Subject: Robot arm for pallet nailing cells

Hello,

We build nailing cells for pallet mills and want our own floor-mounted six-axis robot arm, delivered with a tool that carries two pneumatic coil nailers. We expect to sell 1,500 a year. Customers will also take the nailing tool off and fit grippers, so the arm must carry 210 kg at its flange and reach 2.7 m from the base axis to the wrist centre. The flange follows ISO 9409-1-125-6-M10.

Work stations stand all round the arm, so there can be no dead sector. The three main axes should turn at 100°/s or more and the wrist axes at 150°/s or more. The arm must hold its load if the power fails.

The foot goes on a plinth 850 mm square; plugs may overhang at the rear. Arm and tool together must stay under 1,250 kg for our fork trucks. Each cell offers 13.5 kW at 400 V three-phase, and air at 6 bar. The servo amplifiers sit in our cabinet. The halls are full of wood dust and get washed down, so the arm needs IP65.

On the nailing side, each pallet block is 145 mm long and takes two nails at once, both at least 20 mm from its ends. Pallet tops lie anywhere from 2 mm low to 7 mm high. A nailer must never fire unless it is pressed on wood.

We are aiming at a works cost of 40,000 euros for arm and tool, without the cabinet. How and where you have things made is up to you.

Kind regards,
Head of Engineering, pallet machinery

**Design reasoning**

## What 210 kg at 2.7 m asks of the shoulder

The load weighs 2,060 N. With the arm stretched, the flange lies 2.59 m from the shoulder axis A2, so the load alone asks 2,060 × 2.59 = 5,340 N m. With the arm's own weight I estimate 11,200 N m. Lifting that at 115°/s (2.0 rad/s) takes 22.5 kW, and the cell offers 13.5 kW.

So the choice is a much larger drive or a balancer. A larger drive would still draw the power, and it loses. I use a bought hydropneumatic cylinder, 63 bore with a 35 rod, pulling on a crank pin 190 mm from A2. At 180 bar it pulls 39 kN. With the link arm at its forward limit the lever is 186 mm, which gives about 7,200 N m. The drive keeps 4,000 N m, or 8 kW at full speed, inside a 7,000 N m reducer.

Each balancer pin is 50 mm thick and loaded 26 mm from the casting's face: 39,000 × 26 / 12,200 mm³ = 83 MPa. It has no shoulder or groove to notch it, but its press fit does so by up to 2.7: 224 MPa, half of what quenched and tempered 42CrMo4 bears in bending fatigue.

## One link arm, with the elbow motor at the elbow

A parallelogram could drive the elbow from the column and keep its motor off the arm. That motor weighs 27 kg, and at 1.15 m it adds only about 305 N m to A2, about 3%. A second bar with its pivots adds weight and cost of its own and limits how far the arm folds. I take a single hollow link arm, 1,150 mm between axes, with the A3 motor in a pocket of the forearm.

The shoulder stands 335 mm out from the base axis, and the wrist centre lies 1,225 mm from the elbow. With the link arm at its 85° limit and the wrist centre level with the elbow, the reach is 335 + 1,146 + 1,225 = 2,706 mm.

## Keeping the wrist light

The three wrist motors weigh 9.3 kg each. Placed at the wrist instead of behind the elbow, they would add about 28 × 9.81 × 1.5 = 410 N m to A3. They sit behind the elbow and drive the wrist through tubes inside the forearm. The price is a nest of shafts and bevel gears, and axes that move each other: turning A4 also turns A5 and A6, and the controller must correct for it.

## Torque and speed, axis by axis

Every axis ends in a bought cycloidal reducer that brings its own main bearings, so only A5, which is held on both sides, needs a further joint bearing. Two motor sizes serve all six axes: 36 N m at standstill and 4,700 rpm, and 11 N m and 5,000 rpm.

A1 carries no weight, only acceleration. Its ratio is 47 × 106/24 = 208, so 120°/s needs 4,150 rpm. A2, at 235:1, needs 4,500 rpm for 115°/s, and its rated 7,000 N m asks 30 N m of the motor. A3 carries 2,060 × 1.44 = 2,970 N m of load; its 5,000 N m leaves 2,030 for the arm's own weight. At 221:1, 112°/s needs 4,130 rpm.

A4 and A5 see 2,060 × 0.215 = 443 N m from a load at the flange, against 1,400 rated. They need 4,820 and 4,880 rpm for 179 and 172°/s. A6 has 750 N m, enough for the full load hung 0.36 m off its axis, and needs 3,770 rpm for 220°/s.

Each motor has a spring-closed brake. On A2 it holds 55 × 235 = 12,900 N m, more than the whole 11,200 even with the balancer empty.

## A full turn at the base

A fixed stop always leaves a dead sector. Here a post on the column drags a loose steel stop along a channel in the base, 78 mm either way, so A1 turns ±185°. At each end stands an aluminium honeycomb block. It crushes at 38 MPa × 80 × 38 mm = 116 kN. I estimate 6.4 kJ for an overrun at full speed and reach; over that force it takes 55 mm of the block's 64, and honeycomb packs solid after about 45. Friction on the stop must take the rest, nearly a fifth; that has to be worked out before release, or the blocks lengthened. A crushed block is replaced.

## Castings where the price allows iron

The cost aim and the mass limit settle the materials together. Base, column, link arm, wrist body and swing frame are sand-cast ductile iron, cheaper than aluminium and stiffer. The forearm and wrist root sit far out and are bulky, so they are aluminium A356; iron would weigh about 2.6 times as much there. At 1,500 a year patterns and core boxes pay, while welded boxes would need fixtures and stress relief for each one. Cored walls of 11 to 13 mm carry most of the forearm and link arm, and machining is kept to the faces, bores and holes that other pieces meet.

Covers, brackets and the tool's sheet parts are laser-cut, and bent where needed, so they need no dedicated tools. Shafts are turned and ground. The fast spur gears are bought with hardened, ground flanks.

## Getting cables past the joints

The cables rise through a tube of 88 mm bore in the middle of A1. They have 1,500 mm of free length there, so ±185° twists them 123° a metre. They run inside the link arm and cross A2 and A3 in looped conduits. No motor cable enters the wrist. From a plate on the forearm, the tool's air and signal lines hang in a separate hose outside it.

## Two nails in a 145 mm block

The nailers are tilted 6° with their noses inward, so their bodies fit side by side while the noses stand 98 mm apart. That leaves 23.7 mm to each end of a block.

The nailing frame slides 20 mm on four shoulder screws against springs. A normal stroke presses it in by 7 mm. A fail-safe sensor sees the 11 mm tall head of one screw from 4 to 15 mm of travel, and only then may the valves fire. A low pallet gives 5 mm and a high one 14 mm, both inside that window.

## Assembly and service

The wrist is built on a bench, where its bevel gears are shimmed. The A6 belt is tensioned on the motor plate before that goes on the forearm. The finished forearm is screwed to the link arm, the balancer is pinned with the link upright, and the cables go in while base and link arm are open. Split covers then close round them. Each axis has two oil plugs and a zeroing gauge. A6 drains through the flange, so the tool comes off for that.

## Check against the brief

- Load of 210 kg at the flange: met on static torque for A2 and the wrist with the load's centre at the flange. A3 isn't shown: the weight beyond the elbow has to be summed and stay under 2,030 N m. A centre further out eats into the margins of A3 and the wrist, so a payload diagram has to be tested.
- Reach 2.7 m: met, 2,706 mm.
- Flange standard: met, six M10 and a 10 H7 pin hole on 125 mm, 80 H7 inside, 160 h8 outside.
- No dead sector: met, 370°.
- Speeds: met by the gearing, 112°/s at the slowest main axis and 172°/s at the slowest wrist axis. Missed in one lift: when A2 and A3 raise the full load together at full stretch, 100°/s (1.75 rad/s) takes (4,000 + 2,970) × 1.75 = 12.2 kW before losses. If reducers, motors and amplifiers lose a fifth, that draws 15.3 kW, and the 13 kW that the controller allows the drives hold both axes to 100 × 13 / 15.3 = 85°/s. The forearm's own weight on A3 lowers that further, and a trial with the full load has to show by how much. This stays open: the buyer must be asked for more supply or slower lifts, or the balancer must take more.
- Holding without power: met. The brakes hold 12,900 N m on A2, 55 × 221 = 12,200 on A3 and at least 15 × 103 = 1,540 on the wrist axes, each above that axis's rated torque.
- Plinth: met. The foot is 770 mm wide, and the connector panel lies 401 mm behind the centre.
- Mass under 1,250 kg: met, about 1,120 kg by estimate.
- Supply of 13.5 kW: to be tested on a real cycle. With the arm stretched and at full speed, A2's 8 kW and the 2,970 × 1.95 = 5.8 kW that the load asks of A3 already make 13.8 kW before losses. The controller therefore caps what the drives draw together at 13 kW, which slows such lifts and leaves 0.5 kW for brakes, valves and sensors. Air at 6 bar suits the nailers' 5 to 8; the drop along 9.6 m of hose has to be measured.
- IP65: to be tested.
- Nail position and pallet height: 23.7 mm and 5 to 14 mm of press as drawn, but not shown with tolerances. Blocks may lie only 3.7 mm off and the sensor may switch only 1 mm off; both need measuring.
- Firing only on wood: missed. The sensor reads the frame's travel, so anything that presses the frame in, even under one nose, releases both nailers; the cell has to check that a block lies under both. Before release, each nailer needs a fail-safe contact trip of its own at its nose, without which it can't fire. Its foot and guide beside the nail feed have still to be worked out, and so has the way it blocks the shot: all eight contacts of the valve socket are taken. The safety circuit is to be tested.
- Works cost of 40,000 euros: not costed; quotes have to settle it before release. Iron castings, two motor sizes and laser-cut sheet serve it.

Weak spots remain. The cable twist at A1 is near what torsion cable bears, and the loop in the base bends tighter than usual, so cable life needs a test. The elbow conduit reaches about 660 mm out to the side, which the cell must leave free. With the nailing tool on, its hose allows only about half a turn of A4 and A6 together, so the controller then keeps their two angles, added without their signs, within 90°. The noses lie alike after half a turn, so the tool still meets a block in any direction. The model doesn't yet have the contact trips at the nailers' noses.

design.py (build123d, millimetres) builds the pieces and their assembly, and ends with product, the parts list, where each made piece names the folder of its shop programs. Its other words: bodies: what moves as one, the first standing still; joins: how the copies of a body hold; joints: a tree, each at 0 in the pose drawn; stops: copies that meet at the end of a range; loops: pins that close a linkage; couples: gears, screws, belts and cables; springs: their two ends; order: each copy with the way it comes from, and how far; show: about six seconds of the product at work; stands: false if it is held, hung or bolted down; mounted: what a wall, door or bench holds; yearly: how many are made in a year; spec: the ratings, loads, sizes and flows of such a product; drives: what moves each axis; tools: tool points with their payload; harnesses: wires and cables with their ends, holds and runs, cut to length; tolerances: datums, sizes and fits that matter, by piece. Part 1 of 6:

FILE: design.py
"""Six-axis floor robot, 210 kg at 2.7 m, with a twin coil nailer for pallets."""

import functools
import math
from typing import NamedTuple

from build123d import *


# ---------------------------------------------------------------- axes
SHOULDER_OUT, SHOULDER_UP = 335, 655
LINK_LENGTH = 1150
ELBOW_OFFSET, FOREARM_LENGTH = 115, 1220
FLANGE_OUT = 215
A1_ANGLE = 40
FOREARM_DIP = 42.5

BASE = Rot(0, 0, -A1_ANGLE)
COLUMN = Location()
LINK = Pos(SHOULDER_OUT, 0, SHOULDER_UP)
ARM = LINK * Pos(0, 0, LINK_LENGTH) * Rot(0, FOREARM_DIP, 0)
FORE = ARM * Pos(0, 0, ELBOW_OFFSET)
WRIST = FORE * Pos(FOREARM_LENGTH, 0, 0)
HEAD = WRIST * Rot(0, 90 - FOREARM_DIP, 0)
TOOL = HEAD * Pos(FLANGE_OUT, 0, 0) * Rot(0, -90, 0)
FLIP = Rot(180, 0, 0)

# ---------------------------------------------------------------- shop sizes
STOCK = 4  # on the machined faces of castings
PILOT_PLAY = {180: 0.01, 400: 0.02}  # comes off a spigot up to that diameter; the pilots centre rigid lines of bearings
PRESS = {22: 0.02, 40: 0.03, 60: 0.04, 100: 0.08}  # interference of ground faces up to that diameter
BEARING_FIT, HEAVY_PRESS, SLIDING_FIT = 0.01, 0.05, 0.03
BREAK, LEAD_IN = 0.5, 0.8  # chamfers of turned edges and of milled seats
TOOLING_HOLE = 6.6  # holds a casting on the machine's table
PITCH = {3: 0.5, 4: 0.7, 5: 0.8, 6: 1, 8: 1.25, 10: 1.5, 12: 1.75, 16: 2, 20: 2.5, 24: 3}
CLEAR = {3: 3.4, 4: 4.5, 5: 5.5, 6: 6.6, 8: 9, 10: 11, 12: 13.5, 16: 17.5, 24: 26}
CAP_HEAD = {3: (5.5, 2.5), 4: (7, 3), 5: (8.5, 4), 6: (10, 5), 8: (13, 6), 10: (16, 8), 12: (18, 10), 16: (24, 14)}  # ISO 4762: head, key
KEYS = {5: (5, 3, 2.3), 6: (6, 3.5, 2.8), 10: (8, 5, 3.3)}  # DIN 6885, by width: height, depth in the shaft, depth in the hub
BACKLASH = 0.1


def pilot(d):
    """The spigot that goes into a bore."""
    return d - next(play for limit, play in PILOT_PLAY.items() if d <= limit)


def tight(d):
    return next(over for limit, over in PRESS.items() if d <= limit)


# ---------------------------------------------------------------- drawing aids
def facing(way, x=0, y=0, z=0):
    """A place whose z axis looks along the named way."""
    turns = {"+X": (0, 90, 0), "-X": (0, -90, 0), "+Y": (-90, 0, 0), "-Y": (90, 0, 0), "+Z": (0, 0, 0), "-Z": (180, 0, 0)}
    return Pos(x, y, z) * Rot(*turns[way])


def polar(radius, angle):
    return radius * math.cos(math.radians(angle)), radius * math.sin(math.radians(angle))


def ring(place, circle, count, first=0, skip=()):
    """Places on a pitch circle."""
    return [place * Pos(*polar(circle / 2, first + 360 * k / count)) for k in range(count) if k not in skip]


def grid(place, xs, ys):
    return [place * Pos(x, y) for x in xs for y in ys]


def lifted(places, height):
    return [place * Pos(0, 0, height) for place in places]


def outline(points):
    """A closed wire through (x, y) or (x, y, corner radius)."""
    corners = []
    for k, point in enumerate(points):
        here, before, after = (Vector(*p[:2]) for p in (point, points[k - 1], points[(k + 1) % len(points)]))
        if len(point) == 2:
            corners.append([here])
            continue
        a, b = (before - here).normalized(), (after - here).normalized()
        half = math.radians(a.get_angle(b)) / 2
        reach, sag = point[2] / math.tan(half), point[2] / math.sin(half) - point[2]
        corners.append([here + a * reach, here + (a + b).normalized() * sag, here + b * reach])
    edges = []
    for corner, following in zip(corners, corners[1:] + corners[:1]):
        if len(corner) == 3:
            edges.append(Edge.make_three_point_arc(*corner))
        if (following[0] - corner[-1]).length > 1e-6:
            edges.append(Edge.make_line(corner[-1], following[0]))
    return Wire(edges)


def belt(circles):
    """The outline that is drawn tight round (x, y, radius) circles, which follow each other anticlockwise."""
    normals = [math.degrees(math.atan2(b[1] - a[1], b[0] - a[0]) - math.acos((a[2] - b[2]) / math.dist(a[:2], b[:2]))) for a, b in zip(circles, circles[1:] + circles[:1])]
    points = []
    for (x, y, radius), start, end in zip(circles, normals[-1:] + normals, normals):
        quarter = (end - start) % 360 / 4
        for k in (1, 3):
            dx, dy = polar(radius / math.cos(math.radians(quarter)), start + k * quarter)
            points.append((x + dx, y + dy, radius))
    return points


def oblong(x0, x1, y0, y1, radius=0):
    return [(x, y, radius) if radius else (x, y) for x, y in ((x0, y0), (x1, y0), (x1, y1), (x0, y1))]


def octagon(across, corner, radius=0):
    half, flat = across / 2, across / 2 - corner
    points = [(half, -flat), (half, flat), (flat, half), (-flat, half), (-half, flat), (-half, -flat), (-flat, -half), (flat, -half)]
    return [(*point, radius) if radius else point for point in points]


def pad(points, z0, z1, place=Location(), mode=Mode.ADD):
    """Extrudes an outline from z0 to z1 of a place."""
    face = place * Pos(0, 0, z0) * Face(outline(points))
    extrude(face, z1 - z0, dir=Plane(place).z_dir, mode=mode)


def turn(points, place=Location(), mode=Mode.ADD, arc=360):
    """Revolves an outline of (radius, z) about the z axis of a place."""
    plane = Plane(place)
    revolve(place * Rot(90, 0, 0) * Face(outline(points)), Axis(plane.origin, plane.z_dir), arc, mode=mode)


def disc(d, z0, z1, place=Location(), mode=Mode.ADD, bore=0):
    turn(oblong(bore / 2, d / 2, z0, z1), place, mode)


def blend(sections, ruled=True, mode=Mode.ADD):
    """Lofts through (place, outline) pairs."""
    add(Solid.make_loft([place * outline(points) for place, points in sections], ruled), mode=mode)


def eased(rows, count):
    """Rows at even steps of their first size, on curves that never overshoot them."""
    rates = [[(v - u) / (b[0] - a[0]) for u, v in zip(a, b)] for a, b in zip(rows, rows[1:])]
    slopes = [rates[0], *([2 * p * q / (p + q) if p * q > 0 else 0 for p, q in zip(a, b)] for a, b in zip(rates, rates[1:])), rates[-1]]
    out = []
    for i in range(count):
        s = rows[0][0] + (rows[-1][0] - rows[0][0]) * i / (count - 1)
        k = max(j for j in range(len(rows) - 1) if rows[j][0] <= s)
        h = rows[k + 1][0] - rows[k][0]
        t = (s - rows[k][0]) / h
        out.append([(1 + 2 * t) * (1 - t) ** 2 * a + t * (1 - t) ** 2 * h * p + t * t * (3 - 2 * t) * b + t * t * (t - 1) * h * q
                    for a, b, p, q in zip(rows[k], rows[k + 1], slopes[k], slopes[k + 1])])
    return out


class Holes(NamedTuple):
    """Like holes. Each place lies in a mouth, with z out of the metal."""
    places: list
    d: float
    depth: float
    kind: str = "drill"  # drill, ream, tap (blind) or tap through
    sink: tuple = ()  # counterbore: diameter, depth
    pitch: float = 0  # of a fine thread
    countersink: float = 0

    @property
    def lead(self):
        return self.pitch or PITCH[self.d]

    @property
    def drilled(self):
        """Diameter and depth of the drill."""
        if self.kind == "tap":
            return self.d - self.lead, self.depth + 2.5 * self.lead
        return self.d - (self.lead if self.kind == "tap through" else 0), self.depth


class Seat(NamedTuple):
    """A round machined face or bore. The place lies in its floor, with z out of the metal."""
    place: Location
    d: float
    height: float
    island: float = 0  # a spigot that stays standing
    cored: float = 0  # the opening that the casting has there already
    fit: bool = False
    mouth: float = 0  # the height of the edge that gets a lead-in


def drill(*tables):
    for holes in tables:
        core, deep = holes.drilled
        steps = [(holes.d / 2, 1), (holes.d / 2, -holes.depth)]
        if holes.sink:
            steps[:1] = [(holes.sink[0] / 2, 1), (holes.sink[0] / 2, -holes.sink[1]), (holes.d / 2, -holes.sink[1])]
        if holes.countersink:
            steps[:1] = [(holes.countersink / 2, 1), (holes.countersink / 2, 0), (holes.d / 2, (holes.d - holes.countersink) / 2)]
        if holes.kind == "tap":
            steps += [(core / 2, -holes.depth), (core / 2, -deep)]
        tool = Solid.revolve(Rot(90, 0, 0) * Face(outline([(0, 1), *steps, (0, -deep)])), 360, Axis.Z)
        add([place * tool for place in holes.places], mode=Mode.SUBTRACT)


def machine(*seats):
    for seat in seats:
        inner, outer, edge = seat.island / 2, seat.d / 2, seat.mouth
        if edge and seat.island:
            turn([(inner, 0), (outer, 0), (outer, seat.height), (inner - LEAD_IN, seat.height), (inner - LEAD_IN, edge), (inner, edge - LEAD_IN)], seat.place, Mode.SUBTRACT)
        elif edge:
            turn([(0, 0), (outer, 0), (outer, edge - LEAD_IN), (outer + LEAD_IN, edge), (0, edge)], seat.place, Mode.SUBTRACT)
        else:
            disc(seat.d, 0, seat.height, seat.place, Mode.SUBTRACT, seat.island)


def stepped(steps, start=0, inside=False):
    """The (radius, z) line of a shaft, or of a bore, from (diameter, length) steps, with lead-ins."""
    line, z, way = [], start, -1 if inside else 1
    for k, (d, length) in enumerate(steps):
        for end, other, inward in ((z, k - 1, 1), (z + length, k + 1, -1)):
            proud = (d - steps[other][0]) * way / 2 if 0 <= other < len(steps) else BREAK * 2
            foot = steps[other][0] / 2 if proud < 1.2 * BREAK else d / 2 - way * BREAK
            edge = [(foot, end), (d / 2, end + inward * abs(d / 2 - foot))] if proud > BREAK else [(d / 2, end)]
            line += [point for point in edge[::inward] if point not in line]
        z += length
    return line


class Turned(NamedTuple):
    """A piece off the lathe: (diameter, length) steps from z = 0, and grooves as (z, width, diameter)."""
    outside: list
    bore: list = []
    grooves: list = []
    bore_grooves: list = []

    @property
    def length(self):
        return sum(length for _, length in self.outside)

    @property
    def inside_line(self):
        line = stepped(self.bore, inside=True)
        blind = line and line[-1][1] < self.length
        return [*line[:-2], (line[-2][0], line[-1][1])] if blind else line


def lathe(shape):
    inside = shape.inside_line or [(0, 0), (0, shape.length)]
    if inside[-1][1] < shape.length:
        inside = [*inside, (0, inside[-1][1]), (0, shape.length)]
    turn(stepped(shape.outside) + inside[::-1])
    for z, width, d in shape.grooves:
        disc(d + 10, z, z + width, mode=Mode.SUBTRACT, bore=d)
    for z, width, d in shape.bore_grooves:
        disc(d, z, z + width, mode=Mode.SUBTRACT)


class Keyway(NamedTuple):
    """DIN 6885 A, on the +x side of a shaft."""
    shaft: float
    z: float
    width: int
    length: float

    @property
    def floor(self):
        return Pos(self.shaft / 2 - KEYS[self.width][1], 0, self.z) * Rot(0, 90, 0)


def key_seat(*keyways):
    for way in keyways:
        pad(oblong(-way.length / 2, way.length / 2, -way.width / 2, way.width / 2, way.width / 2), 0, KEYS[way.width][0], way.floor, Mode.SUBTRACT)


def hub_keyway(bore, width, z0, z1):
    pad(oblong(0, bore / 2 + KEYS[width][2], -width / 2, width / 2), z0, z1, mode=Mode.SUBTRACT)


def flank(module, teeth, radius):
    """Half the angle of an involute tooth at a radius, in radians."""
    pressure = math.radians(20)
    local = math.acos(min(module * teeth / 2 * math.cos(pressure) / radius, 1))
    return (math.pi / 2 - BACKLASH / module) / teeth + math.tan(pressure) - pressure - math.tan(local) + local


class Gear(NamedTuple):
    module: float
    teeth: int
    start: float
    width: float

    @property
    def radius(self):
        return self.module * self.teeth / 2

    @property
    def tip(self):
        return self.module * (self.teeth + 2)


def hob(gear):
    """Cuts the gaps of a spur gear; a tooth stands on +x."""
    m, root = gear.module, gear.radius - 1.25 * gear.module
    radii = [gear.radius + m * k for k in (-0.7, 0.1, 1.1)]
    half = [math.degrees(math.pi / gear.teeth - flank(m, gear.teeth, r)) for r in radii]
    foot = half[0] - math.degrees(0.2 * m / root)
    sides = [[Vector(*polar(r, way * a)) for r, a in zip([root, *radii], [foot, *half])] for way in (1, -1)]
    gap = Face(Wire([*(Edge.make_three_point_arc(*side[1:]) for side in sides), *(Edge.make_line(*side[:2]) for side in sides),
                     Edge.make_line(sides[0][0], sides[1][0]), *(Edge.make_line(side[-1], (radii[-1] + m, 0)) for side in sides)]))
    gaps = [Pos(0, 0, gear.start) * Rot(0, 0, 360 * (k + 0.5) / gear.teeth) * gap for k in range(gear.teeth)]
    extrude(gaps, gear.width, dir=(0, 0, 1), mode=Mode.SUBTRACT)


def meshed(place, teeth, mate, mate_teeth, contact):
    """The place of a gear, turned about its z axis until its teeth stand in the gaps of its mate."""
    own, other = (Plane(p).to_local_coords(Vector(contact)) for p in (place, mate))
    ways = [Plane(p).z_dir.cross(Vector(contact) - p.position) for p in (place, mate)]
    behind = math.copysign(1, ways[0].dot(ways[1])) * math.atan2(other.Y, other.X) * mate_teeth / math.tau
    return place * Rot(0, 0, (math.degrees(math.atan2(own.Y, own.X)) + (0.5 - behind) * 360 / teeth) % (360 / teeth))


def at(place, x=0, y=0, z=0):
    return tuple((place * Pos(x, y, z)).position)


def along(place, x=0, y=0, z=1):
    return tuple((place * Pos(x, y, z)).position - place.position)


# ---------------------------------------------------------------- standard parts
@functools.cache
def make_screw(d, length):
    """ISO 4762."""
    head, key = CAP_HEAD[d]
    with BuildPart() as screw:
        turn([(0, -length), (d / 2 - 0.4, -length), (d / 2, 0.4 - length), (d / 2, 0), (head / 2, 0), (head / 2, 0.9 * d), (head / 2 - 0.1 * d, d), (0, d)])
        pad([polar(key / math.sqrt(3), 60 * k) for k in range(6)], 0.45 * d, d, mode=Mode.SUBTRACT)
    return screw.part


def hexagon(across):
    return [polar(across / math.sqrt(3), 60 * k) for k in range(6)]


SUNK_HEAD = {3: (6.7, 2), 4: (9, 2.5), 6: (13.4, 4), 12: (26.9, 8)}  # ISO 10642: head, key


@functools.cache
def make_sunk_screw(d, length):
    """ISO 10642."""
    head, key = SUNK_HEAD[d]
    with BuildPart() as screw:
        turn([(0, -length), (d / 2 - 0.4, -length), (d / 2, 0.4 - length), (d / 2, (d - head) / 2), (head / 2, 0), (0, 0)])
        pad(hexagon(key), -0.45 * d, 0, mode=Mode.SUBTRACT)
    return screw.part


SET_SCREW = 5, 6


@functools.cache
def make_set_screw():
    """ISO 4029; the cup of its point is left off."""
    d, length = SET_SCREW
    with BuildPart() as screw:
        turn([(0, -length), (d / 2 - 0.6, -length), (d / 2, 0.6 - length), (d / 2, 0), (0, 0)])
        pad(hexagon(d / 2), -2.3, 0, mode=Mode.SUBTRACT)
    return screw.part


def set_screw_threads(hub, z):
    """Two in a hub, opposite its key."""
    return Holes([Rot(0, 0, angle) * facing("+X", hub / 2, 0, z) for angle in (120, 240)], SET_SCREW[0], SET_SCREW[1] + 1, "tap through")


class EndWasher(NamedTuple):
    """A sunk screw in the end of a shaft draws it against a hub."""
    d: float
    thick: float
    screw: int


GEAR_WASHER, PULLEY_WASHER, PINION_WASHER = EndWasher(20, 3, 4), EndWasher(32, 4, 6), EndWasher(42, 8, 12)


@functools.cache
def make_end_washer(kind):
    with BuildPart() as washer:
        disc(kind.d, 0, kind.thick)
        drill(Holes([Pos(0, 0, kind.thick)], CLEAR[kind.screw], kind.thick, countersink=SUNK_HEAD[kind.screw][0]))
    return washer.part


def end_thread(place, washer=GEAR_WASHER):
    return Holes([place], washer.screw, 2.5 * washer.screw, "tap")


LOCK_WASHER = (6.4, 11, 0.7)  # DIN 6798 A; it is drawn pressed flat, without its teeth
NUT_HEIGHT = 6.8


@functools.cache
def make_nut(d, across, height, collar=0):
    """collar: the height of a nylon insert's."""
    with BuildPart() as nut:
        pad(hexagon(across), 0, height)
        turn([(0, 0), (across / 2, 0), (0.6 * across, 0.12 * height), (0.6 * across, 0.88 * height), (across / 2, height), (0, height)], mode=Mode.INTERSECT)
        if collar:
            turn([(0, height), (0.47 * across, height), (0.47 * across, height + collar, 1), (0, height + collar)])
        disc(d, 0, height + collar, mode=Mode.SUBTRACT)
    return nut.part


SQUARE_NUT = 13, 6.5


@functools.cache
def make_square_nut():
    """DIN 557 M8."""
    across, height = SQUARE_NUT
    with BuildPart() as nut:
        pad(oblong(-across / 2, across / 2, -across / 2, across / 2), 0, height)
        disc(8, 0, height, mode=Mode.SUBTRACT)
    return nut.part


SHOULDER_D, SHOULDER_LENGTH, SHOULDER_THREAD, SHOULDER_HEAD = 16, 60, (12, 18), (24, 11)


@functools.cache
def make_shoulder_screw():
    """ISO 7379."""
    (thread, length), r = SHOULDER_THREAD, (SHOULDER_D - SLIDING_FIT) / 2
    tip, rim, top = -SHOULDER_LENGTH - length, SHOULDER_HEAD[0] / 2, SHOULDER_HEAD[1]
    with BuildPart() as screw:
        turn([(0, tip), (thread / 2 - 0.6, tip), (thread / 2, tip + 0.6), (thread / 2, -SHOULDER_LENGTH), (r, -SHOULDER_LENGTH), (r, 0), (rim, 0), (rim, top - 1), (rim - 1, top), (0, top)])
        pad(hexagon(8), 5, top, mode=Mode.SUBTRACT)
    return screw.part


BUSH_D, BUSH_LENGTH, BUSH_FLANGE = 22, 25, (28, 3)


@functools.cache
def make_bush():
    """It hangs by its flange on z = 0."""
    with BuildPart() as bush:
        disc(BUSH_FLANGE[0], 0, BUSH_FLANGE[1], bore=SHOULDER_D + SLIDING_FIT)
        disc(BUSH_D + tight(BUSH_D), BUSH_FLANGE[1] - BUSH_LENGTH, 0, bore=SHOULDER_D + SLIDING_FIT)
    return bush.part


CLINCH_HOLE = 6.4


@functools.cache
def make_clinch_nut():
    """M5."""
    with BuildPart() as nut:
        turn([(2.5, -0.9), (CLINCH_HOLE / 2, -0.9), (CLINCH_HOLE / 2, 0), (4.35, 0), (4.35, 2), (2.5, 2)])
    return nut.part


@functools.cache
def make_anchor_bolt():
    """M24; what lies in the floor is left off."""
    with BuildPart() as bolt:
        disc(24, -ANCHOR_SEAT - ANCHOR_WASHER[2], 0)
        pad(hexagon(36), 0, 15)
        turn([(16, 15), (22, 11.5), (22, 15)], mode=Mode.SUBTRACT)
    return bolt.part


@functools.cache
def make_ring(bore, d, width):
    """A washer or a plain ring."""
    with BuildPart() as part:
        disc(d, 0, width, bore=bore)
    return part.part


class Bearing(NamedTuple):
    name: str
    bore: float
    d: float
    width: float
    race: float

    @property
    def seat(self):
        return self.d - BEARING_FIT

    def inner(self):
        return make_ring(self.bore, self.race, self.width) if self is B6004 else make_race(self, 0)

    def outer(self):
        return make_ring(self.race + 0.1, self.d, self.width) if self is B6004 else make_race(self, 0.05)


@functools.cache
def make_race(bearing, play):
    """The balls are drawn as a ridge on the inner ring, simplified; the outer ring has play round it."""
    r, third, rise = bearing.race / 2 + play, bearing.width / 3, (bearing.d - bearing.race) / 4
    back = bearing.d / 2 if play else bearing.bore / 2
    with BuildPart() as race:
        turn([(back, 0), (r, 0), (r, third - play), (r + rise, third - play), (r + rise, 2 * third + play), (r, 2 * third + play), (r, bearing.width), (back, bearing.width)])
    return race.part


B6004 = Bearing("BEARING 6004", 20, 42, 12, 27)
RING_RELIEF = (34, 4)  # keeps a shoulder off its inner ring, and takes the end of the shaft
B6806 = Bearing("ball bearing 6806, 30 x 42 x 7", 30, 42, 7, 34)
B6010 = Bearing("ball bearing 6010 C3, 50 x 80 x 16", 50, 80, 16, 60)
B6208 = Bearing("ball bearing 6208, 40 x 80 x 18", 40, 80, 18, 53)
B6308 = Bearing("ball bearing 6308, 40 x 90 x 23", 40, 90, 23, 56)


@functools.cache
def make_seal(bore, d, width):
    """DIN 3760 A; the lip looks toward +z, and is drawn into the shaft that it presses on."""
    with BuildPart() as seal:
        lip, wall = bore / 2 - 0.2, min(2, (d - bore) / 8)
        turn([(lip + 1, 0), (d / 2, 0), (d / 2, width), (d / 2 - wall, width), (d / 2 - wall, wall), (lip + 1 + wall, wall), (lip + wall, width - 1), (lip, width - 1), (lip, width - 2.5)])
    return seal.part


@functools.cache
def make_key(width, length):
    with BuildPart() as key:
        pad(oblong(-length / 2, length / 2, -width / 2, width / 2, width / 2), 0, KEYS[width][0])
    return key.part


class Circlip(NamedTuple):
    name: str
    inside: bool  # in a bore, or on a shaft
    groove: float  # diameter
    thickness: float
    back: float  # width opposite the gap
    lug: float
    hole: float
    gap: float

    @property
    def slot(self):
        return self.thickness + 0.1


BORE_CLIP = Circlip("bore circlip DIN 472 42 x 1.75, groove 44.5 x 1.85", True, 44.5, 1.75, 4.1, 5.9, 2.5, 7)
SHAFT_CLIP = Circlip("shaft circlip DIN 471 20 x 1.2, groove 19 x 1.3", False, 19, 1.2, 2.6, 4, 2, 3.6)


@functools.cache
def make_circlip(kind):
    """It lies on the floor of a groove that starts at z = 0, and thins toward its two lugs."""
    way, floor, across = -1 if kind.inside else 1, kind.groove / 2, kind.gap / 2 + kind.hole
    tip, eyes = floor + way * kind.lug, floor + way * (kind.lug - kind.hole)
    with BuildPart() as clip:
        with BuildSketch(Plane.XY.offset(0.05)):
            Circle(max(floor, tip))
            Circle(min(floor, tip), mode=Mode.SUBTRACT)
            with BuildSketch(mode=Mode.SUBTRACT):
                if not kind.inside:
                    Circle(tip + 1)
                with Locations((0, way * 0.2 * kind.back)):
                    Circle(floor + way * 0.8 * kind.back, mode=Mode.ADD if kind.inside else Mode.SUBTRACT)
                Rectangle(kind.gap + 4 * kind.hole, kind.groove, align=(Align.CENTER, Align.MAX), mode=Mode.SUBTRACT)
            Rectangle(kind.gap, kind.groove, align=(Align.CENTER, Align.MAX), mode=Mode.SUBTRACT)
            with Locations(*[(side * across, -math.sqrt(eyes ** 2 - across ** 2)) for side in (-1, 1)]):
                Circle(kind.hole / 2, mode=Mode.SUBTRACT)
        extrude(amount=kind.thickness)
    return clip.part


@functools.cache
def make_dowel(d, length):
    """ISO 2338."""
    with BuildPart() as dowel:
        turn([(0, 0), (0.4 * d, 0), (d / 2, 0.1 * d), (d / 2, length - 0.1 * d), (0.4 * d, length), (0, length)])
    return dowel.part


def make_diamond_pin(d, length, shank):
    """Its head bears on two lands across y and is relieved along x, toward the spigot that it works with."""
    with BuildPart() as pin:
        add(make_dowel(d + tight(d), length))
        disc(d + 2, shank, length, mode=Mode.SUBTRACT, bore=d - 0.02)
        for way in (1, -1):
            pad([(way * x * d, y * d) for x, y in ((0.1, -0.55), (0.6, -0.55), (0.6, 0.55), (0.1, 0.55), (0.38, 0))][::way], shank, length, mode=Mode.SUBTRACT)
    return pin.part


@functools.cache
def make_o_ring(bore, cord):
    with BuildPart() as o_ring:
        Torus((bore + cord) / 2, cord / 2)
    return o_ring.part


PLUG_THREAD, PLUG_PITCH, PLUG_LENGTH = 16, 1.5, 10


@functools.cache
def make_oil_plug():
    """DIN 906 M16 x 1.5, which seals in its thread; the taper is left off."""
    with BuildPart() as plug:
        disc(PLUG_THREAD, -PLUG_LENGTH, 0)
        pad(hexagon(8), -5, 0, mode=Mode.SUBTRACT)
    return plug.part


STOPPER = 6.8, 6


@functools.cache
def make_stopper():
    """Shuts a tooling hole, half way through the wall."""
    with BuildPart() as stopper:
        disc(STOPPER[0], -STOPPER[1] / 2, STOPPER[1] / 2)
    return stopper.part


GAUGE_THREAD, GAUGE_LENGTH, GAUGE_REACH = 10, 10, 26
NOTCH_D, NOTCH_LENGTH, NOTCH_PROUD, GAUGE_SPAN = 6, 12, 1, 29  # span: from a cartridge's seat to the face of the next link


@functools.cache
def make_gauge():
    """The cartridge on which the zeroing probe is screwed, with its cap. The probe pushes its pin out, on to the next link's notch; the pin is drawn at rest, in one with it."""
    with BuildPart() as gauge:
        turn([(0, -GAUGE_REACH), (1.5, 1.5 - GAUGE_REACH), (1.5, 5 - GAUGE_REACH), (3.8, 5 - GAUGE_REACH), (3.8, -GAUGE_LENGTH), (GAUGE_THREAD / 2, -GAUGE_LENGTH), (GAUGE_THREAD / 2, 0), (0, 0)])
        pad(hexagon(14), 0, 4)
        turn([(0, 4), (6.5, 4), (6.5, 11, 1.5), (0, 11)])
    return gauge.part


@functools.cache
def make_notch_pin():
    """A hardened pin with a vee across its end; the axis moves along x."""
    with BuildPart() as pin:
        add(Pos(0, 0, NOTCH_PROUD - NOTCH_LENGTH) * make_dowel(NOTCH_D + tight(NOTCH_D), NOTCH_LENGTH))
        pad([(0, 0), (2, 2), (-2, 2)], -NOTCH_D, NOTCH_D, facing("-Y", z=NOTCH_PROUD - 1.5), Mode.SUBTRACT)
    return pin.part


def notch_hole(place):
    return Holes([place], NOTCH_D, NOTCH_LENGTH - NOTCH_PROUD, "ream")


def gauge_hole(place, wall, sink=()):
    return Holes([place], GAUGE_THREAD, wall, "tap through", sink)


BUFFER_D, BUFFER_HEIGHT, BUFFER_THREAD, BUFFER_STUD = 50, 32, 10, 16
STOP_GAP = 3  # is left in front of a buffer at the end of an axis' range


@functools.cache
def make_buffer():
    with BuildPart() as buffer:
        disc(BUFFER_THREAD, -BUFFER_STUD, 0)
        turn([(0, 0), (BUFFER_D / 2, 0), (BUFFER_D / 2, BUFFER_HEIGHT, 6), (0, BUFFER_HEIGHT)])
    return buffer.part


TIE_THREAD, TIE_STUD, TIE_HEIGHT, TIE_BOSS = 8, 10, 24, 26


@functools.cache
def make_tie_mount():
    """A cradle on a stud, with a bridge for a cable tie; the cables lie along x."""
    with BuildPart() as mount:
        disc(TIE_THREAD, -TIE_STUD, 0)
        pad(hexagon(17), 0, 6)
        pad(oblong(-14, 14, -7, 7, 2), 6, TIE_HEIGHT)
        pad(oblong(-7, 7, -7, 7), 11, TIE_HEIGHT - 4, mode=Mode.SUBTRACT)
    return mount.part


def tie_threads(places):
    return Holes(places, TIE_THREAD, TIE_STUD + 1, "tap")


class Clamp(NamedTuple):
    """A split clamp for a hole in a wall."""
    bore: float
    spigot: float
    depth: float
    screws: float


BUNDLE_CLAMP, CONDUIT_CLAMP = Clamp(41, 62, 5, 92), Clamp(68, 80, 9, 112)


class Mitre(NamedTuple):
    """A ground catalogue mitre gear. The apex of its cone is the origin, and the hub lies toward +z."""
    teeth: int
    face: float
    bore: float
    key: int
    hub: float
    back: float
    spiral: bool
    module: float = 2

    @property
    def radius(self):
        return self.module * self.teeth / 2

    @property
    def toe(self):
        """The size of the teeth's inner end, as a share of their outer end's."""
        return 1 - self.face * math.sqrt(0.5) / self.radius

    @property
    def front(self):
        return (self.radius + 1.25 * self.module * math.sqrt(0.5) + 0.7) * self.toe


SHIM = 2  # behind each bevel gear; the fitter picks it, in steps of 0.05, to set the gear in mesh
LARGE_MITRE = Mitre(38, 15, 40, 6, 52, 56, True)
SMALL_MITRE = Mitre(22, 9, 15, 5, 32, 34, False)
CROSSING_MITRE = SMALL_MITRE._replace(spiral=True)
hub_threads = set_screw_threads(LARGE_MITRE.hub, LARGE_MITRE.back - 8)


@functools.cache
def make_mitre(gear):
    """A spiral gear is drawn to its pitch cone."""
    m, r, toe, lean = gear.module, gear.radius, gear.toe, math.sqrt(0.5)
    tip, root = [(r + h * lean, r - h * lean) for h in (-BACKLASH if gear.spiral else m, -1.25 * m)]

    def through_apex(height, way, z):
        radius, depth = r + height * lean, r - height * lean
        half = flank(m, gear.teeth / lean, r / lean + height) * (r / lean + height) / radius
        return polar(radius * z / depth, way * math.degrees(math.pi / gear.teeth - half))

    heights = [m * k for k in (-1.25, -0.4, 0.35, 1.15)]
    levels = (tip[1] * toe - 1, root[1] + 1)
    gap = Solid.make_loft([Pos(0, 0, z) * outline([through_apex(h, way, z) for way in (1, -1) for h in heights[::way]]) for z in levels], True)
    with BuildPart() as mitre:
        heel, front = (root[0] - 0.7, root[1] + 0.7), ((root[0] - 0.7) * toe, gear.front)
        bore = (gear.bore - tight(gear.bore)) / 2
        turn([(bore, front[1]), front, (tip[0] * toe, tip[1] * toe), tip, heel, (gear.hub / 2, heel[1]), (gear.hub / 2, gear.back), (bore, gear.back)])
        if not gear.spiral:
            add([Rot(0, 0, 360 * (k + 0.5) / gear.teeth) * gap for k in range(gear.teeth)], mode=Mode.SUBTRACT)
        hub_keyway(gear.bore, gear.key, 0, gear.back)
        if gear is LARGE_MITRE:
            drill(hub_threads)
    return mitre.part


# HTD 8M belt drive of A6
BELT_PITCH, BELT_TEETH, BELT_WIDTH, BELT_BACK, BELT_LAND, PULLEY_TEETH = 8, 55, 20, 1.55, 0.69, 28
BELT_TOOTH = [(1, 3.2), (1.8, 2.6), (2.4, 1.6), (2.9, 0)]  # half a tooth: from its middle, under the land
PULLEY_RADIUS, BELT_SPAN = PULLEY_TEETH * BELT_PITCH / math.tau, (BELT_TEETH - PULLEY_TEETH) * BELT_PITCH / 2
PULLEY_FACE, PULLEY_LENGTH, PULLEY_FLANGE, PULLEY_BORE = 22, 31, 75, 20


def tooth_line(count, first=0, play=0):
    """Along the pitch line, and out from it."""
    half = [(u + play, -BELT_LAND - depth - play * bool(depth)) for u, depth in BELT_TOOTH]
    return [(first + k * BELT_PITCH + u, h) for k in range(count) for u, h in [*((-u, h) for u, h in half[::-1]), *half]]


@functools.cache
def make_pulley():
    """It has one flange, on the side of its hub; the two pulleys face opposite ways."""
    with BuildPart() as pulley:
        pad([polar(PULLEY_RADIUS + h, math.degrees(s / PULLEY_RADIUS)) for s, h in tooth_line(PULLEY_TEETH, play=0.1)], 0, PULLEY_FACE)
        disc(PULLEY_FLANGE, PULLEY_FACE, PULLEY_FACE + 2)
        disc(40, PULLEY_FACE, PULLEY_LENGTH)
        disc(PULLEY_BORE, 0, PULLEY_LENGTH, mode=Mode.SUBTRACT)
        hub_keyway(PULLEY_BORE, 6, 0, PULLEY_LENGTH)
    return pulley.part


def make_toothed_belt(lean):
    """Round a pulley at the origin and another on +x; a groove of the first lies at the angle lean."""
    def point(s, h):
        wrap = math.pi * PULLEY_RADIUS
        half, s = divmod(s % (BELT_TEETH * BELT_PITCH), wrap + BELT_SPAN)
        x, y = polar(PULLEY_RADIUS + h, 90 + math.degrees(min(s, wrap) / PULLEY_RADIUS))
        x += max(s - wrap, 0)
        return (BELT_SPAN - x, -y) if half else (x, y)

    with BuildPart() as band:
        back = PULLEY_RADIUS + BELT_BACK
        pad(oblong(-back, BELT_SPAN + back, -back, back, back), 0, BELT_WIDTH)
        pad([point(*spot) for spot in tooth_line(BELT_TEETH, math.radians(lean - 90) * PULLEY_RADIUS)], 0, BELT_WIDTH, mode=Mode.SUBTRACT)
    return band.part


# ---------------------------------------------------------------- servo motors; the flange lies on z = 0 and the shaft looks toward +z
class Motor(NamedTuple):
    name: str
    flange: float
    plate: float
    pilot: float
    circle: float
    screw: int
    body: float  # across flats
    stack: float  # from the flange to the end of the stator's room
    tail: float  # across the flats round the brake
    brake_end: float
    length: float
    gap: float  # diameter of the air gap
    shaft: float
    reach: float
    key: Keyway
    grams: tuple  # housing, stator, rotor, bearing, brake, resolver

    @property
    def bolts(self):
        return ring(Location(), self.circle, 4, 45)


MAIN_MOTOR = Motor("AC servo motor 400 V 11 kW, 4700 rpm, 81 V per 1000 rpm, 36 N m at standstill, 100 N m peak, with resolver and 24 V holding brake 55 N m",
                   182, 18, 180, 215, 12, 176, 186, 156, 268, 290, 106, 32, 66, Keyway(32, 46, 10, 32), (5600, 11500, 6400, 170, 3200, 150))
WRIST_MOTOR = Motor("AC servo motor 400 V 4 kW, 5000 rpm, 70 V per 1000 rpm, 11 N m at standstill, 32 N m peak, with resolver and 24 V holding brake 15 N m",
                    126, 12, 110, 145, 8, 124, 108, 124, 156, 162, 72, 20, 52, Keyway(20, 40, 6, 20), (2000, 3900, 1900, 70, 1200, 150))
SPIGOT_HEIGHT = 4
rotor_threads = {motor: end_thread(Pos(0, 0, motor.reach), washer) for motor, washer in ((MAIN_MOTOR, PINION_WASHER), (WRIST_MOTOR, PULLEY_WASHER))}  # the centre threads of DIN 332-2
MOTOR_RING, MOTOR_RING_AT = (177, 1.5), 2.3  # keeps the gear oil in
SOCKET, LARGE_SOCKET = 28, 46  # the angled sockets; a main motor's power socket is an M40
MAIN_SOCKETS = [facing("-Y", MAIN_MOTOR.tail / 2 + size / 2 + 1, 14, z) for size, z in ((LARGE_SOCKET, -212), (SOCKET, -253))]
WRIST_SOCKETS = [facing("+Z", WRIST_MOTOR.tail / 2 + SOCKET / 2 - 1, y, -128) for y in (-17, 17)]


def motor_rooms(motor):
    """Radius and span of the stator, the brake and the resolver, and where the bearings lie."""
    stator = (motor.body / 2 - 6, -motor.stack + 4, -motor.plate - 4)
    brake = (motor.tail / 2 - 10, -motor.stack - (motor.brake_end - motor.stack) * 0.72, -motor.stack - 14)
    resolver = (26, -motor.length + 5, brake[1] - 3)
    return stator, brake, resolver, (-motor.plate, -motor.stack - 10)


SEAM = 1


def seam(root, z):
    """The joint between two parts of a housing, down to an outline."""
    pad(oblong(-100, 100, -100, 100), z - SEAM, z, mode=Mode.SUBTRACT)
    pad(root, z - SEAM, z)


@functools.cache
def make_motor_housing(motor):
    """Its end caps and their screws are drawn in one with it."""
    stator, brake, resolver, bearings = motor_rooms(motor)
    half = motor.body / 2
    with BuildPart() as housing:
        pad(octagon(motor.flange, motor.flange * 0.06), -motor.plate, 0)
        disc(pilot(motor.pilot), 0, SPIGOT_HEIGHT)
        if motor is MAIN_MOTOR:
            disc(motor.pilot, MOTOR_RING_AT - 1, MOTOR_RING_AT + 1, mode=Mode.SUBTRACT, bore=motor.pilot - 1.6 * MOTOR_RING[1])
            pad(octagon(motor.body, 42, 6), -motor.stack, -motor.plate)
            pad(octagon(motor.tail, 32, 8), -motor.brake_end, -motor.stack)
            turn([(0, -motor.brake_end), (70, -motor.brake_end), (66, -motor.length + 8), (56, -motor.length + 2), (34, -motor.length + 2), (32, -motor.length), (0, -motor.length)])
            seam(octagon(motor.tail - 2 * SEAM, 32, 8), -motor.brake_end + 14)
            for corner in ring(Pos(0, 0, -motor.brake_end) * FLIP, 160, 4, 45):
                add(corner * make_screw(5, 8))
        else:
            quarter = [(half, -37), (half, 37), (half - 7, 38), (38, half - 7)]
            ribs = [tuple(Vector(*p).rotate(Axis.Z, 90 * k))[:2] for k in range(4) for p in quarter]
            pad(ribs, -motor.brake_end, -motor.plate)
            seam([(x * (1 - SEAM / half), y * (1 - SEAM / half)) for x, y in ribs], -motor.stack)
            for corner in ring(Pos(0, 0, -motor.length) * FLIP, 106, 4, 45):
                add(corner * make_screw(4, 3))
            pad(octagon(motor.tail - 12, 26, 6), -motor.length, -motor.brake_end)
            for corner in motor.bolts:
                disc(14, -motor.length, -motor.plate, corner, Mode.SUBTRACT)
        for mouth, size in zip(MAIN_SOCKETS, (LARGE_SOCKET, SOCKET)) if motor is MAIN_MOTOR else zip(WRIST_SOCKETS, (SOCKET, SOCKET)):
            pad(oblong(-size / 2 - 2, size / 2 - 2, 1 - size / 2, size / 2 - 1, 5), -size - 2, -8, mouth)
            disc(size - 6, -8, 0, mouth)
        for radius, z0, z1 in (stator, brake, resolver):
            disc(2 * radius, z0, z1, mode=Mode.SUBTRACT)
        for z in bearings:
            disc(motor.shaft * 2, z, z + 10, mode=Mode.SUBTRACT)
        disc(motor.shaft + 6, resolver[1], SPIGOT_HEIGHT, mode=Mode.SUBTRACT)
        drill(Holes(motor.bolts, CLEAR[motor.screw], motor.plate))
    return housing.part


@functools.cache
def make_motor_stator(motor):
    """The lamination stack with its end windings."""
    radius, z0, z1 = motor_rooms(motor)[0]
    bore, head = motor.gap / 2 + 0.5, motor.stack * 0.08
    with BuildPart() as stator:
        turn([(bore, z0 + head), (bore + 4, z0 + head), (bore + 4, z0 + 1, 3), (radius - 6, z0 + 1, 3), (radius - 6, z0 + head), (radius, z0 + head),
              (radius, z1 - head), (radius - 6, z1 - head), (radius - 6, z1 - 1, 3), (bore + 4, z1 - 1, 3), (bore + 4, z1 - head), (bore, z1 - head)])
    return stator.part


@functools.cache
def make_motor_rotor(motor):
    (_, z0, z1), _, resolver, _ = motor_rooms(motor)
    with BuildPart() as rotor:
        disc(motor.shaft, resolver[1] + 1, motor.reach)
        disc(motor.shaft + 4, -motor.plate + 10, motor.reach - motor.key.length - 8)
        disc(motor.shaft + 4, z1 - motor.stack * 0.08, -motor.plate)
        disc(motor.gap, z0 + motor.stack * 0.08, z1 - motor.stack * 0.08)
        key_seat(motor.key)
        drill(rotor_threads[motor])
    return rotor.part


def make_motor_bearing(motor):
    return make_ring(motor.shaft + 0.06, motor.shaft * 2, 10)


@functools.cache
def make_motor_brake(motor):
    """Magnet body, with the groove of its coil, armature and friction disc."""
    radius, z0, z1 = motor_rooms(motor)[1]
    with BuildPart() as brake:
        disc(2 * radius, z0, z1, bore=motor.shaft + 1)
        disc(2 * radius, z1 - 9, z1 - 5, mode=Mode.SUBTRACT, bore=2 * radius - 16)
        disc(2 * radius - 20, z0, (z0 + z1) / 2, mode=Mode.SUBTRACT, bore=radius + 8)
    return brake.part


@functools.cache
def make_motor_resolver(motor):
    radius, z0, z1 = motor_rooms(motor)[2]
    with BuildPart() as resolver:
        disc(2 * radius, z0, z1, bore=motor.shaft + 0.6)
    return resolver.part


# ---------------------------------------------------------------- cycloidal reducers; the carrier's face lies on z = 0
class Reducer(NamedTuple):
    name: str
    ratio: int
    width: float
    carrier: float  # diameters
    body: float
    flange: float
    case: tuple  # spans along z
    rim: tuple
    recess: float  # centres the carrier
    bore: float
    planets: float  # pitch circle of the three crankshafts
    case_bolts: tuple  # circle, count, thread, first angle, places left out
    carrier_bolts: tuple
    grams: tuple  # case, carrier

    @property
    def layers(self):
        """Where the front bearing, the discs, the rear bearing and the planet wheels begin."""
        discs = 1.75 * self.carrier_bolts[2] + 6
        planets = min(self.width * 0.86, self.case[1])
        return self.case[0] + self.width * 0.06, discs, discs + (planets - discs) * 0.66, planets

    @property
    def pins(self):
        """The bore of the ring of pins."""
        return self.carrier + 2

    @property
    def crank(self):
        return round(self.carrier / 12)

    @property
    def o_ring(self):
        """Its bore, and where it lies on the case's spigot."""
        return self.body - 3, self.case[1] - 2.2

    @property
    def face_ring(self):
        """The O-ring in the floor of the carrier's recess: bore and cord."""
        return self.recess - 9, 3

    def case_places(self, z, down=False):
        circle, count, _, first, skip = self.case_bolts
        return [place * (FLIP if down else Location()) for place in ring(Pos(0, 0, z), circle, count, first, skip)]

    @property
    def carrier_holes(self):
        circle, count, thread, first, skip = self.carrier_bolts
        return Holes([place * FLIP for place in ring(Location(), circle, count, first, skip)], thread, 1.75 * thread, "tap through")


A1_REDUCER = Reducer("hollow cycloidal reducer 47:1, 5000 N m, with main bearings", 47, 110, 384, 400, 470, (15, 116), (15, 110), 200, 134, 224, (436, 18, 16, 10, ()), (310, 18, 16, 10, ()), (35000, 40000))
A2_REDUCER = Reducer("cycloidal reducer 235:1, 7000 N m, with main bearings", 235, 126, 320, 344, 410, (12, 126), (22, 60), 150, 56, 170, (380, 24, 12, 7.5, ()), (280, 18, 16, 10, ()), (22000, 33000))
A3_REDUCER = Reducer("cycloidal reducer 221:1, 5000 N m, with main bearings", 221, 112, 240, 260, 320, (10, 112), (35, 65), 120, 56, 124, (292, 20, 12, 9, ()), (180, 15, 16, 12, ()), (11400, 16100))
A4_REDUCER = Reducer("hollow cycloidal reducer 51:1, 1400 N m, with main bearings", 51, 68, 188, 196, 226, (5, 54), (36, 48), 110, 66, 122, (210, 24, 8, 0, ()), (174, 24, 8, 7.5, ()), (1500, 5000))
A5_REDUCER = Reducer("cycloidal reducer 71:1, 1400 N m, with main bearings", 71, 58, 172, 184, 216, (4, 64.5), (6, 60), 96, 44, 96, (198, 24, 8, 7.5, (9, 10, 11, 12, 13, 14)), (126, 12, 10, 15, ()), (5400, 4600))
A6_REDUCER = Reducer("cycloidal reducer 111:1, 750 N m, with main bearings", 111, 54, 140, 152, 196, (3, 54), (9, 27), 50, 26, 66, (178, 16, 8, 11.25, ()), (100, 12, 8, 15, ()), (2400, 2800))
RECESS_DEPTH, CORD, FACE_GROOVE = 5, 2, 1.3
SCALLOP_WIDTH, SCALLOP_HEIGHT = 30, 46  # round the rim of the A1 reducer
A2_OIL_WAYS = (180, -75)  # from upright, forward positive: the drain at the lowest point, and the filler
A5_MARK = Rot(0, 0, 135) * Pos(99, 0) * Rot(0, 0, 90)  # where the A5 gauge meets its notch, in the face of the reducer's case
a5_notch = notch_hole(A5_MARK * Pos(0, 0, A5_REDUCER.rim[0]) * FLIP)


@functools.cache
def make_reducer_case(unit):
    """The pin housing."""
    thread = unit.case_bolts[2]
    with BuildPart() as case:
        disc(pilot(unit.body), *unit.case)
        turn([(0, unit.rim[0]), (unit.flange / 2 - 2, unit.rim[0]), (unit.flange / 2, unit.rim[0] + 2), (unit.flange / 2, unit.rim[1] - 1), (unit.flange / 2 - 1, unit.rim[1]), (0, unit.rim[1])])
        disc(unit.pins, *unit.case, mode=Mode.SUBTRACT)
        disc(unit.body, unit.o_ring[1] - 1.4, unit.o_ring[1] + 1.4, mode=Mode.SUBTRACT, bore=unit.o_ring[0])
        if unit is A2_REDUCER:
            disc(unit.pins + 8, unit.width, unit.width + 2, bore=unit.bore)
            drill(Holes([Pos(*polar(unit.pins / 2 - 12, angle - 90), unit.width + 2) for angle in A2_OIL_WAYS], 24, 2))
        if unit is A5_REDUCER:
            drill(Holes(unit.case_places(unit.rim[1]), thread, 18, "tap"), a5_notch)
        else:
            drill(Holes(unit.case_places(unit.rim[1]), CLEAR[thread], unit.rim[1] - unit.rim[0]))
        if unit is A1_REDUCER:
            circle, count, _, first, _ = unit.case_bolts
            scallop = Solid.extrude(Face(outline(oblong(circle / 2 - SCALLOP_WIDTH / 2, unit.flange, -SCALLOP_WIDTH / 2, SCALLOP_WIDTH / 2, SCALLOP_WIDTH / 2))), (0, 0, unit.rim[0] + SCALLOP_HEIGHT))
            add([Rot(0, 0, first + 360 * k / count) * scallop for k in range(count)], mode=Mode.SUBTRACT)
    return case.part


def reducer_posts(unit):
    return ring(Location(), unit.planets * 1.12, 3, 60)


def reducer_cranks(unit):
    return ring(Location(), unit.planets, 3)


@functools.cache
def make_reducer_carrier(unit):
    """Output flange and hold flange, joined by three posts through the discs."""
    front, discs, rear, planets = unit.layers
    with BuildPart() as carrier:
        disc(unit.carrier - 6, 0, discs)
        disc(unit.carrier, 0, unit.case[0] - 0.5)
        disc(unit.carrier - 24, rear, planets)
        for post in reducer_posts(unit):
            disc(unit.crank * 1.5, discs, rear, post)
        for crank in reducer_cranks(unit):
            disc(unit.crank, discs - 5, planets, crank, Mode.SUBTRACT)
        disc(unit.bore, 0, unit.width, mode=Mode.SUBTRACT)
        disc(unit.recess, 0, RECESS_DEPTH, mode=Mode.SUBTRACT)
        disc(unit.recess - 2, RECESS_DEPTH, RECESS_DEPTH + FACE_GROOVE, mode=Mode.SUBTRACT, bore=unit.recess - 10)
        disc(unit.bore + 8.1, discs - 9.05, discs - 5.95, mode=Mode.SUBTRACT)
        drill(unit.carrier_holes)
    return carrier.part


@functools.cache
def make_reducer_disc(unit):
    """A cycloid disc, to the root of its lobes."""
    _, discs, rear, _ = unit.layers
    with BuildPart() as wheel:
        thick = (rear - discs) / 2
        disc(unit.pins - 2, 0.2, thick - 0.2, bore=unit.bore + 2)
        for post in reducer_posts(unit):
            disc(unit.crank * 1.5 + 4, 0, thick, post, Mode.SUBTRACT)
        for crank in reducer_cranks(unit):
            disc(unit.crank, 0, thick, crank, Mode.SUBTRACT)
    return wheel.part


def reducer_discs(unit):
    _, discs, rear, _ = unit.layers
    return [Pos(0, 0, discs), Pos(0, 0, (discs + rear) / 2)]


@functools.cache
def make_reducer_crank(unit):
    """A crankshaft with its planet wheel; the teeth are left off."""
    _, discs, _, planets = unit.layers
    with BuildPart() as crank:
        disc(unit.crank, discs - 5, planets + 0.5)
        disc(unit.planets - unit.bore + 1, planets + 0.5, unit.width - 1)
    return crank.part


def make_reducer_bearing(unit, rear):
    """One of the two preloaded angular-contact main bearings."""
    front, discs, back, planets = unit.layers
    if rear:
        return make_ring(unit.carrier - 24, unit.pins - 0.06, planets - back)
    return make_ring(unit.carrier - 6, unit.pins - 0.06, discs - front - 1)


def make_reducer_seal(unit):
    """Its lip is drawn into the carrier that it presses on."""
    return make_ring(unit.carrier - 7, unit.pins, unit.layers[0] - unit.case[0])


A1_WHEEL_FLANGE = Holes(ring(Pos(0, 0, 124), 150, 6), 8, 12, "tap through")
A4_WHEEL_KEY = Keyway(60, 81, 6, 14)
A5_INPUT_KEY = Keyway(LARGE_MITRE.bore, 72, LARGE_MITRE.key, 20)
A6_INPUT_KEY = Keyway(SMALL_MITRE.bore, 67, SMALL_MITRE.key, 12)
A6_INPUT_END = end_thread(Pos(0, 0, 75))

@functools.cache
def make_reducer_input(unit):
    """The sun gear on its shaft or sleeve, with a collar for its locating bearing. Those of A2 and A3 ride on their motors' shafts, and their collars take thrust only. The teeth are left off."""
    sun, collar = unit.bore - 1.4, unit.layers[1] - 9
    with BuildPart() as shaft:
        disc(sun + 8 if unit in (A2_REDUCER, A3_REDUCER) else unit.bore + 8, collar, collar + 3)
        if unit is A1_REDUCER:
            disc(sun, collar, 112)
            disc(170, 112, 124)
            disc(pilot(130), 124, 132)
            disc(104, collar, 132, mode=Mode.SUBTRACT)
            drill(A1_WHEEL_FLANGE)
        elif unit is A2_REDUCER:
            disc(sun, -2, unit.width + 1.5)
            disc(MAIN_MOTOR.shaft, -2, 40, mode=Mode.SUBTRACT)
            hub_keyway(MAIN_MOTOR.shaft, MAIN_MOTOR.key.width, -2, 40)
        elif unit is A3_REDUCER:
            disc(sun, collar, 127)
            disc(MAIN_MOTOR.shaft, 85, 127, mode=Mode.SUBTRACT)
            hub_keyway(MAIN_MOTOR.shaft, MAIN_MOTOR.key.width, 85, 127)
        elif unit is A4_REDUCER:
            disc(sun, collar, 71)
            disc(A4_WHEEL_KEY.shaft, 71, 91)
            disc(44, collar, 91, mode=Mode.SUBTRACT)
            key_seat(A4_WHEEL_KEY)
        elif unit is A5_REDUCER:
            disc(sun, collar, 58)
            disc(A5_INPUT_KEY.shaft, 58, 85)
            key_seat(A5_INPUT_KEY)
        else:
            disc(sun, collar, 59)
            disc(A6_INPUT_KEY.shaft, 59, at(A6_INPUT_END.places[0])[2])
            key_seat(A6_INPUT_KEY)
            drill(A6_INPUT_END)
    return shaft.part


# ---------------------------------------------------------------- base (x to its front)
FOOT, FOOT_CORNER, FOOT_WAIST, FOOT_TOP, FOOT_RELIEF, CORNER_TOP = 385, 238, 362, 30, 6, 35
ANCHOR_FAR, ANCHOR_NEAR, ANCHOR_SEAT, ANCHOR_WASHER = 322, 234, 32, (25, 44, 4)
BASE_TOP, BASE_DECK, BASE_NECK, SPIGOT = 240, 208, 201, 4
TUBE_D, TUBE_BORE, TUBE_SEAL = 100, 88, 120  # the cable tube through A1
BOX_BACK, BOX_HALF, BOX_TOP = -396, 160, 196  # the connector housing
PANEL = Pos(BOX_BACK, 0, 104) * Rot(0, -90, 0) * Rot(0, 0, -90)  # x across, y up
A1_PLACE = Pos(0, 0, BASE_TOP)
A1_MARK_ANGLE, A1_MARK_RADIUS, A1_MARK_PAD = 90, 256, 8
POST_FOOT, POST_SPAN, POST_HALF, POST_ROOT, POST_FLARE = BASE_TOP - A1_MARK_PAD + GAUGE_SPAN, (240, 290), 28, 52, 0.4  # of the column's post, which carries the A1 notch and drags the stop
GAUGE_BOSS = 20  # carries the stock of a cartridge's seat
# A1's trailing stop lies behind the column: the post drags it along a channel to a block, so the axis turns more than once round
TRACK = Pos(-263, 0, 184)
TRACK_TRAVEL, TRACK_DEPTH, TRACK_PLAY, TRACK_COVER, STOP_FOOT, STOP_STEM, STOP_CRUSH = 78, 38, 0.2, 15, 80, 50, 64
TRACK_END = TRACK_TRAVEL + STOP_FOOT / 2
TRACK_HALF, TRACK_WIDE = TRACK_END + STOP_CRUSH + 20, 62
TRACK_END_EDGE = [(-TRACK_WIDE, TRACK_HALF - 18, 10), (37 - TRACK_WIDE, TRACK_HALF, 10), (TRACK_WIDE, TRACK_HALF, 10)]  # the cut corner leaves room over an anchor
TRACK_OUTLINE = [*TRACK_END_EDGE[::-1], *((x, -y, r) for x, y, r in TRACK_END_EDGE)]
TRACK_FACE = oblong(-TRACK_WIDE - 12, TRACK_WIDE + 2, -TRACK_HALF - 32, TRACK_HALF + 32, 32)
STOP_BLOCK = oblong(-STOP_FOOT / 2 - 5, STOP_FOOT / 2 + 5, 0, STOP_CRUSH, 8)
TRACK_TOP = TRACK * Pos(0, 0, TRACK_DEPTH)
TRACK_CHANNEL = oblong(-STOP_FOOT / 2 - TRACK_PLAY, STOP_FOOT / 2 + TRACK_PLAY, -TRACK_END - 16, TRACK_END + 16, 8)
stop_pockets = [TRACK * Rot(0, 0, angle) * Pos(0, TRACK_END) for angle in (0, 180)]
track_holes = Holes(grid(TRACK_TOP, (-51, 51), (-100, -60, -20, 20, 60, 100)), 12, 24, "tap")
base_gauge = gauge_hole(Rot(0, 0, A1_MARK_ANGLE) * facing("-Z", A1_MARK_RADIUS, 0, BASE_TOP - A1_MARK_PAD), A1_MARK_PAD)
# A1's oil drains down beside the cable tube, and out through the deck to a plug in the neck
DRAIN, DRAIN_D, DRAIN_RADIUS = Rot(0, 0, 120) * facing("+X", BASE_NECK - 2, 0, 228), 12, 64
base_oil_ways = [Holes([Pos(*at(DRAIN, z=DRAIN_RADIUS + 2 - BASE_NECK)[:2], BASE_TOP + SPIGOT)], DRAIN_D, 22), Holes([DRAIN], DRAIN_D, BASE_NECK - DRAIN_RADIUS - 3)]
FLOOR_D, FLOOR_THICK, FLOOR_CIRCLE, FLOOR_DRAIN = 632, 3, 612, 12  # the plate that shuts the base and carries the cables' loop
floor_holes = Holes(ring(facing("-Z", z=FOOT_RELIEF), FLOOR_CIRCLE, 8, 22.5), 4, 11, "tap")

anchors = [Rot(0, 0, 90 * k) * Pos(ANCHOR_FAR, way * ANCHOR_NEAR, ANCHOR_SEAT) for k in range(4) for way in (1, -1)]
base_tooling = Holes(ring(Pos(0, 0, FOOT_TOP + 2), 690, 12, 15, (1, 4, 5, 6, 7, 10)), TOOLING_HOLE, FOOT_TOP)
panel_holes = Holes(grid(PANEL, (-140, 0, 140), (-76, 76)), 6, 14, "tap")
base_plugs = Holes([DRAIN], PLUG_THREAD, PLUG_LENGTH + 5, "tap", pitch=PLUG_PITCH)
base_holes = [Holes(anchors, CLEAR[24], ANCHOR_SEAT), Holes(ring(Pos(0, 0, CORNER_TOP), 790, 2, 45), 20, CORNER_TOP, "ream"),
              Holes([A1_PLACE * place * FLIP for place in A1_REDUCER.carrier_holes.places], CLEAR[16], BASE_TOP - BASE_DECK), panel_holes, base_plugs]
base_seats = [*(Seat(Pos(anchor.position.X, anchor.position.Y) * FLIP, 96, STOCK) for anchor in anchors),
              Seat(facing("-Z", z=BASE_DECK), 346, STOCK, 270),
              Seat(A1_PLACE, 420, 2 * STOCK, pilot(A1_REDUCER.recess), fit=True, mouth=SPIGOT), Seat(A1_PLACE * Pos(0, 0, SPIGOT), 214, STOCK, cored=88),
              Seat(Pos(0, 0, BASE_DECK - 2), TUBE_D, 38, cored=88, fit=True, mouth=38), *(Seat(anchor, 50, 10) for anchor in anchors)]


def foot_outline(inset):
    side = [(FOOT, -FOOT_CORNER, 30), (FOOT, -165, 30), (FOOT_WAIST, -125, 30), (FOOT_WAIST, 125, 30), (FOOT, 165, 30), (FOOT, FOOT_CORNER, 30)]
    shrink = 1 - inset / FOOT
    return [(*tuple(Vector(x * shrink, y * shrink).rotate(Axis.Z, 90 * k))[:2], r) for k in range(4) for x, y, r in side]


def corner_pad(inset):
    """The raised corner of the foot, which takes two anchors."""
    far, near = FOOT - 8 - inset, 170 + inset
    half = [(far - 76 + 2 * inset, near, 12), (far, near, 12), (far, FOOT_CORNER - 6 - inset / 2, 24)]
    return [*half, *((y, x, r) for x, y, r in half[::-1])]


def ledge_outline(grow):
    """Carries the stop's channel."""
    side = [(x + math.copysign(grow / 2, x), y + grow, r) for x, y, r in (*TRACK_END_EDGE, (150, 120, 10))]
    return [*side[::-1], *((x, -y, r) for x, y, r in side)]
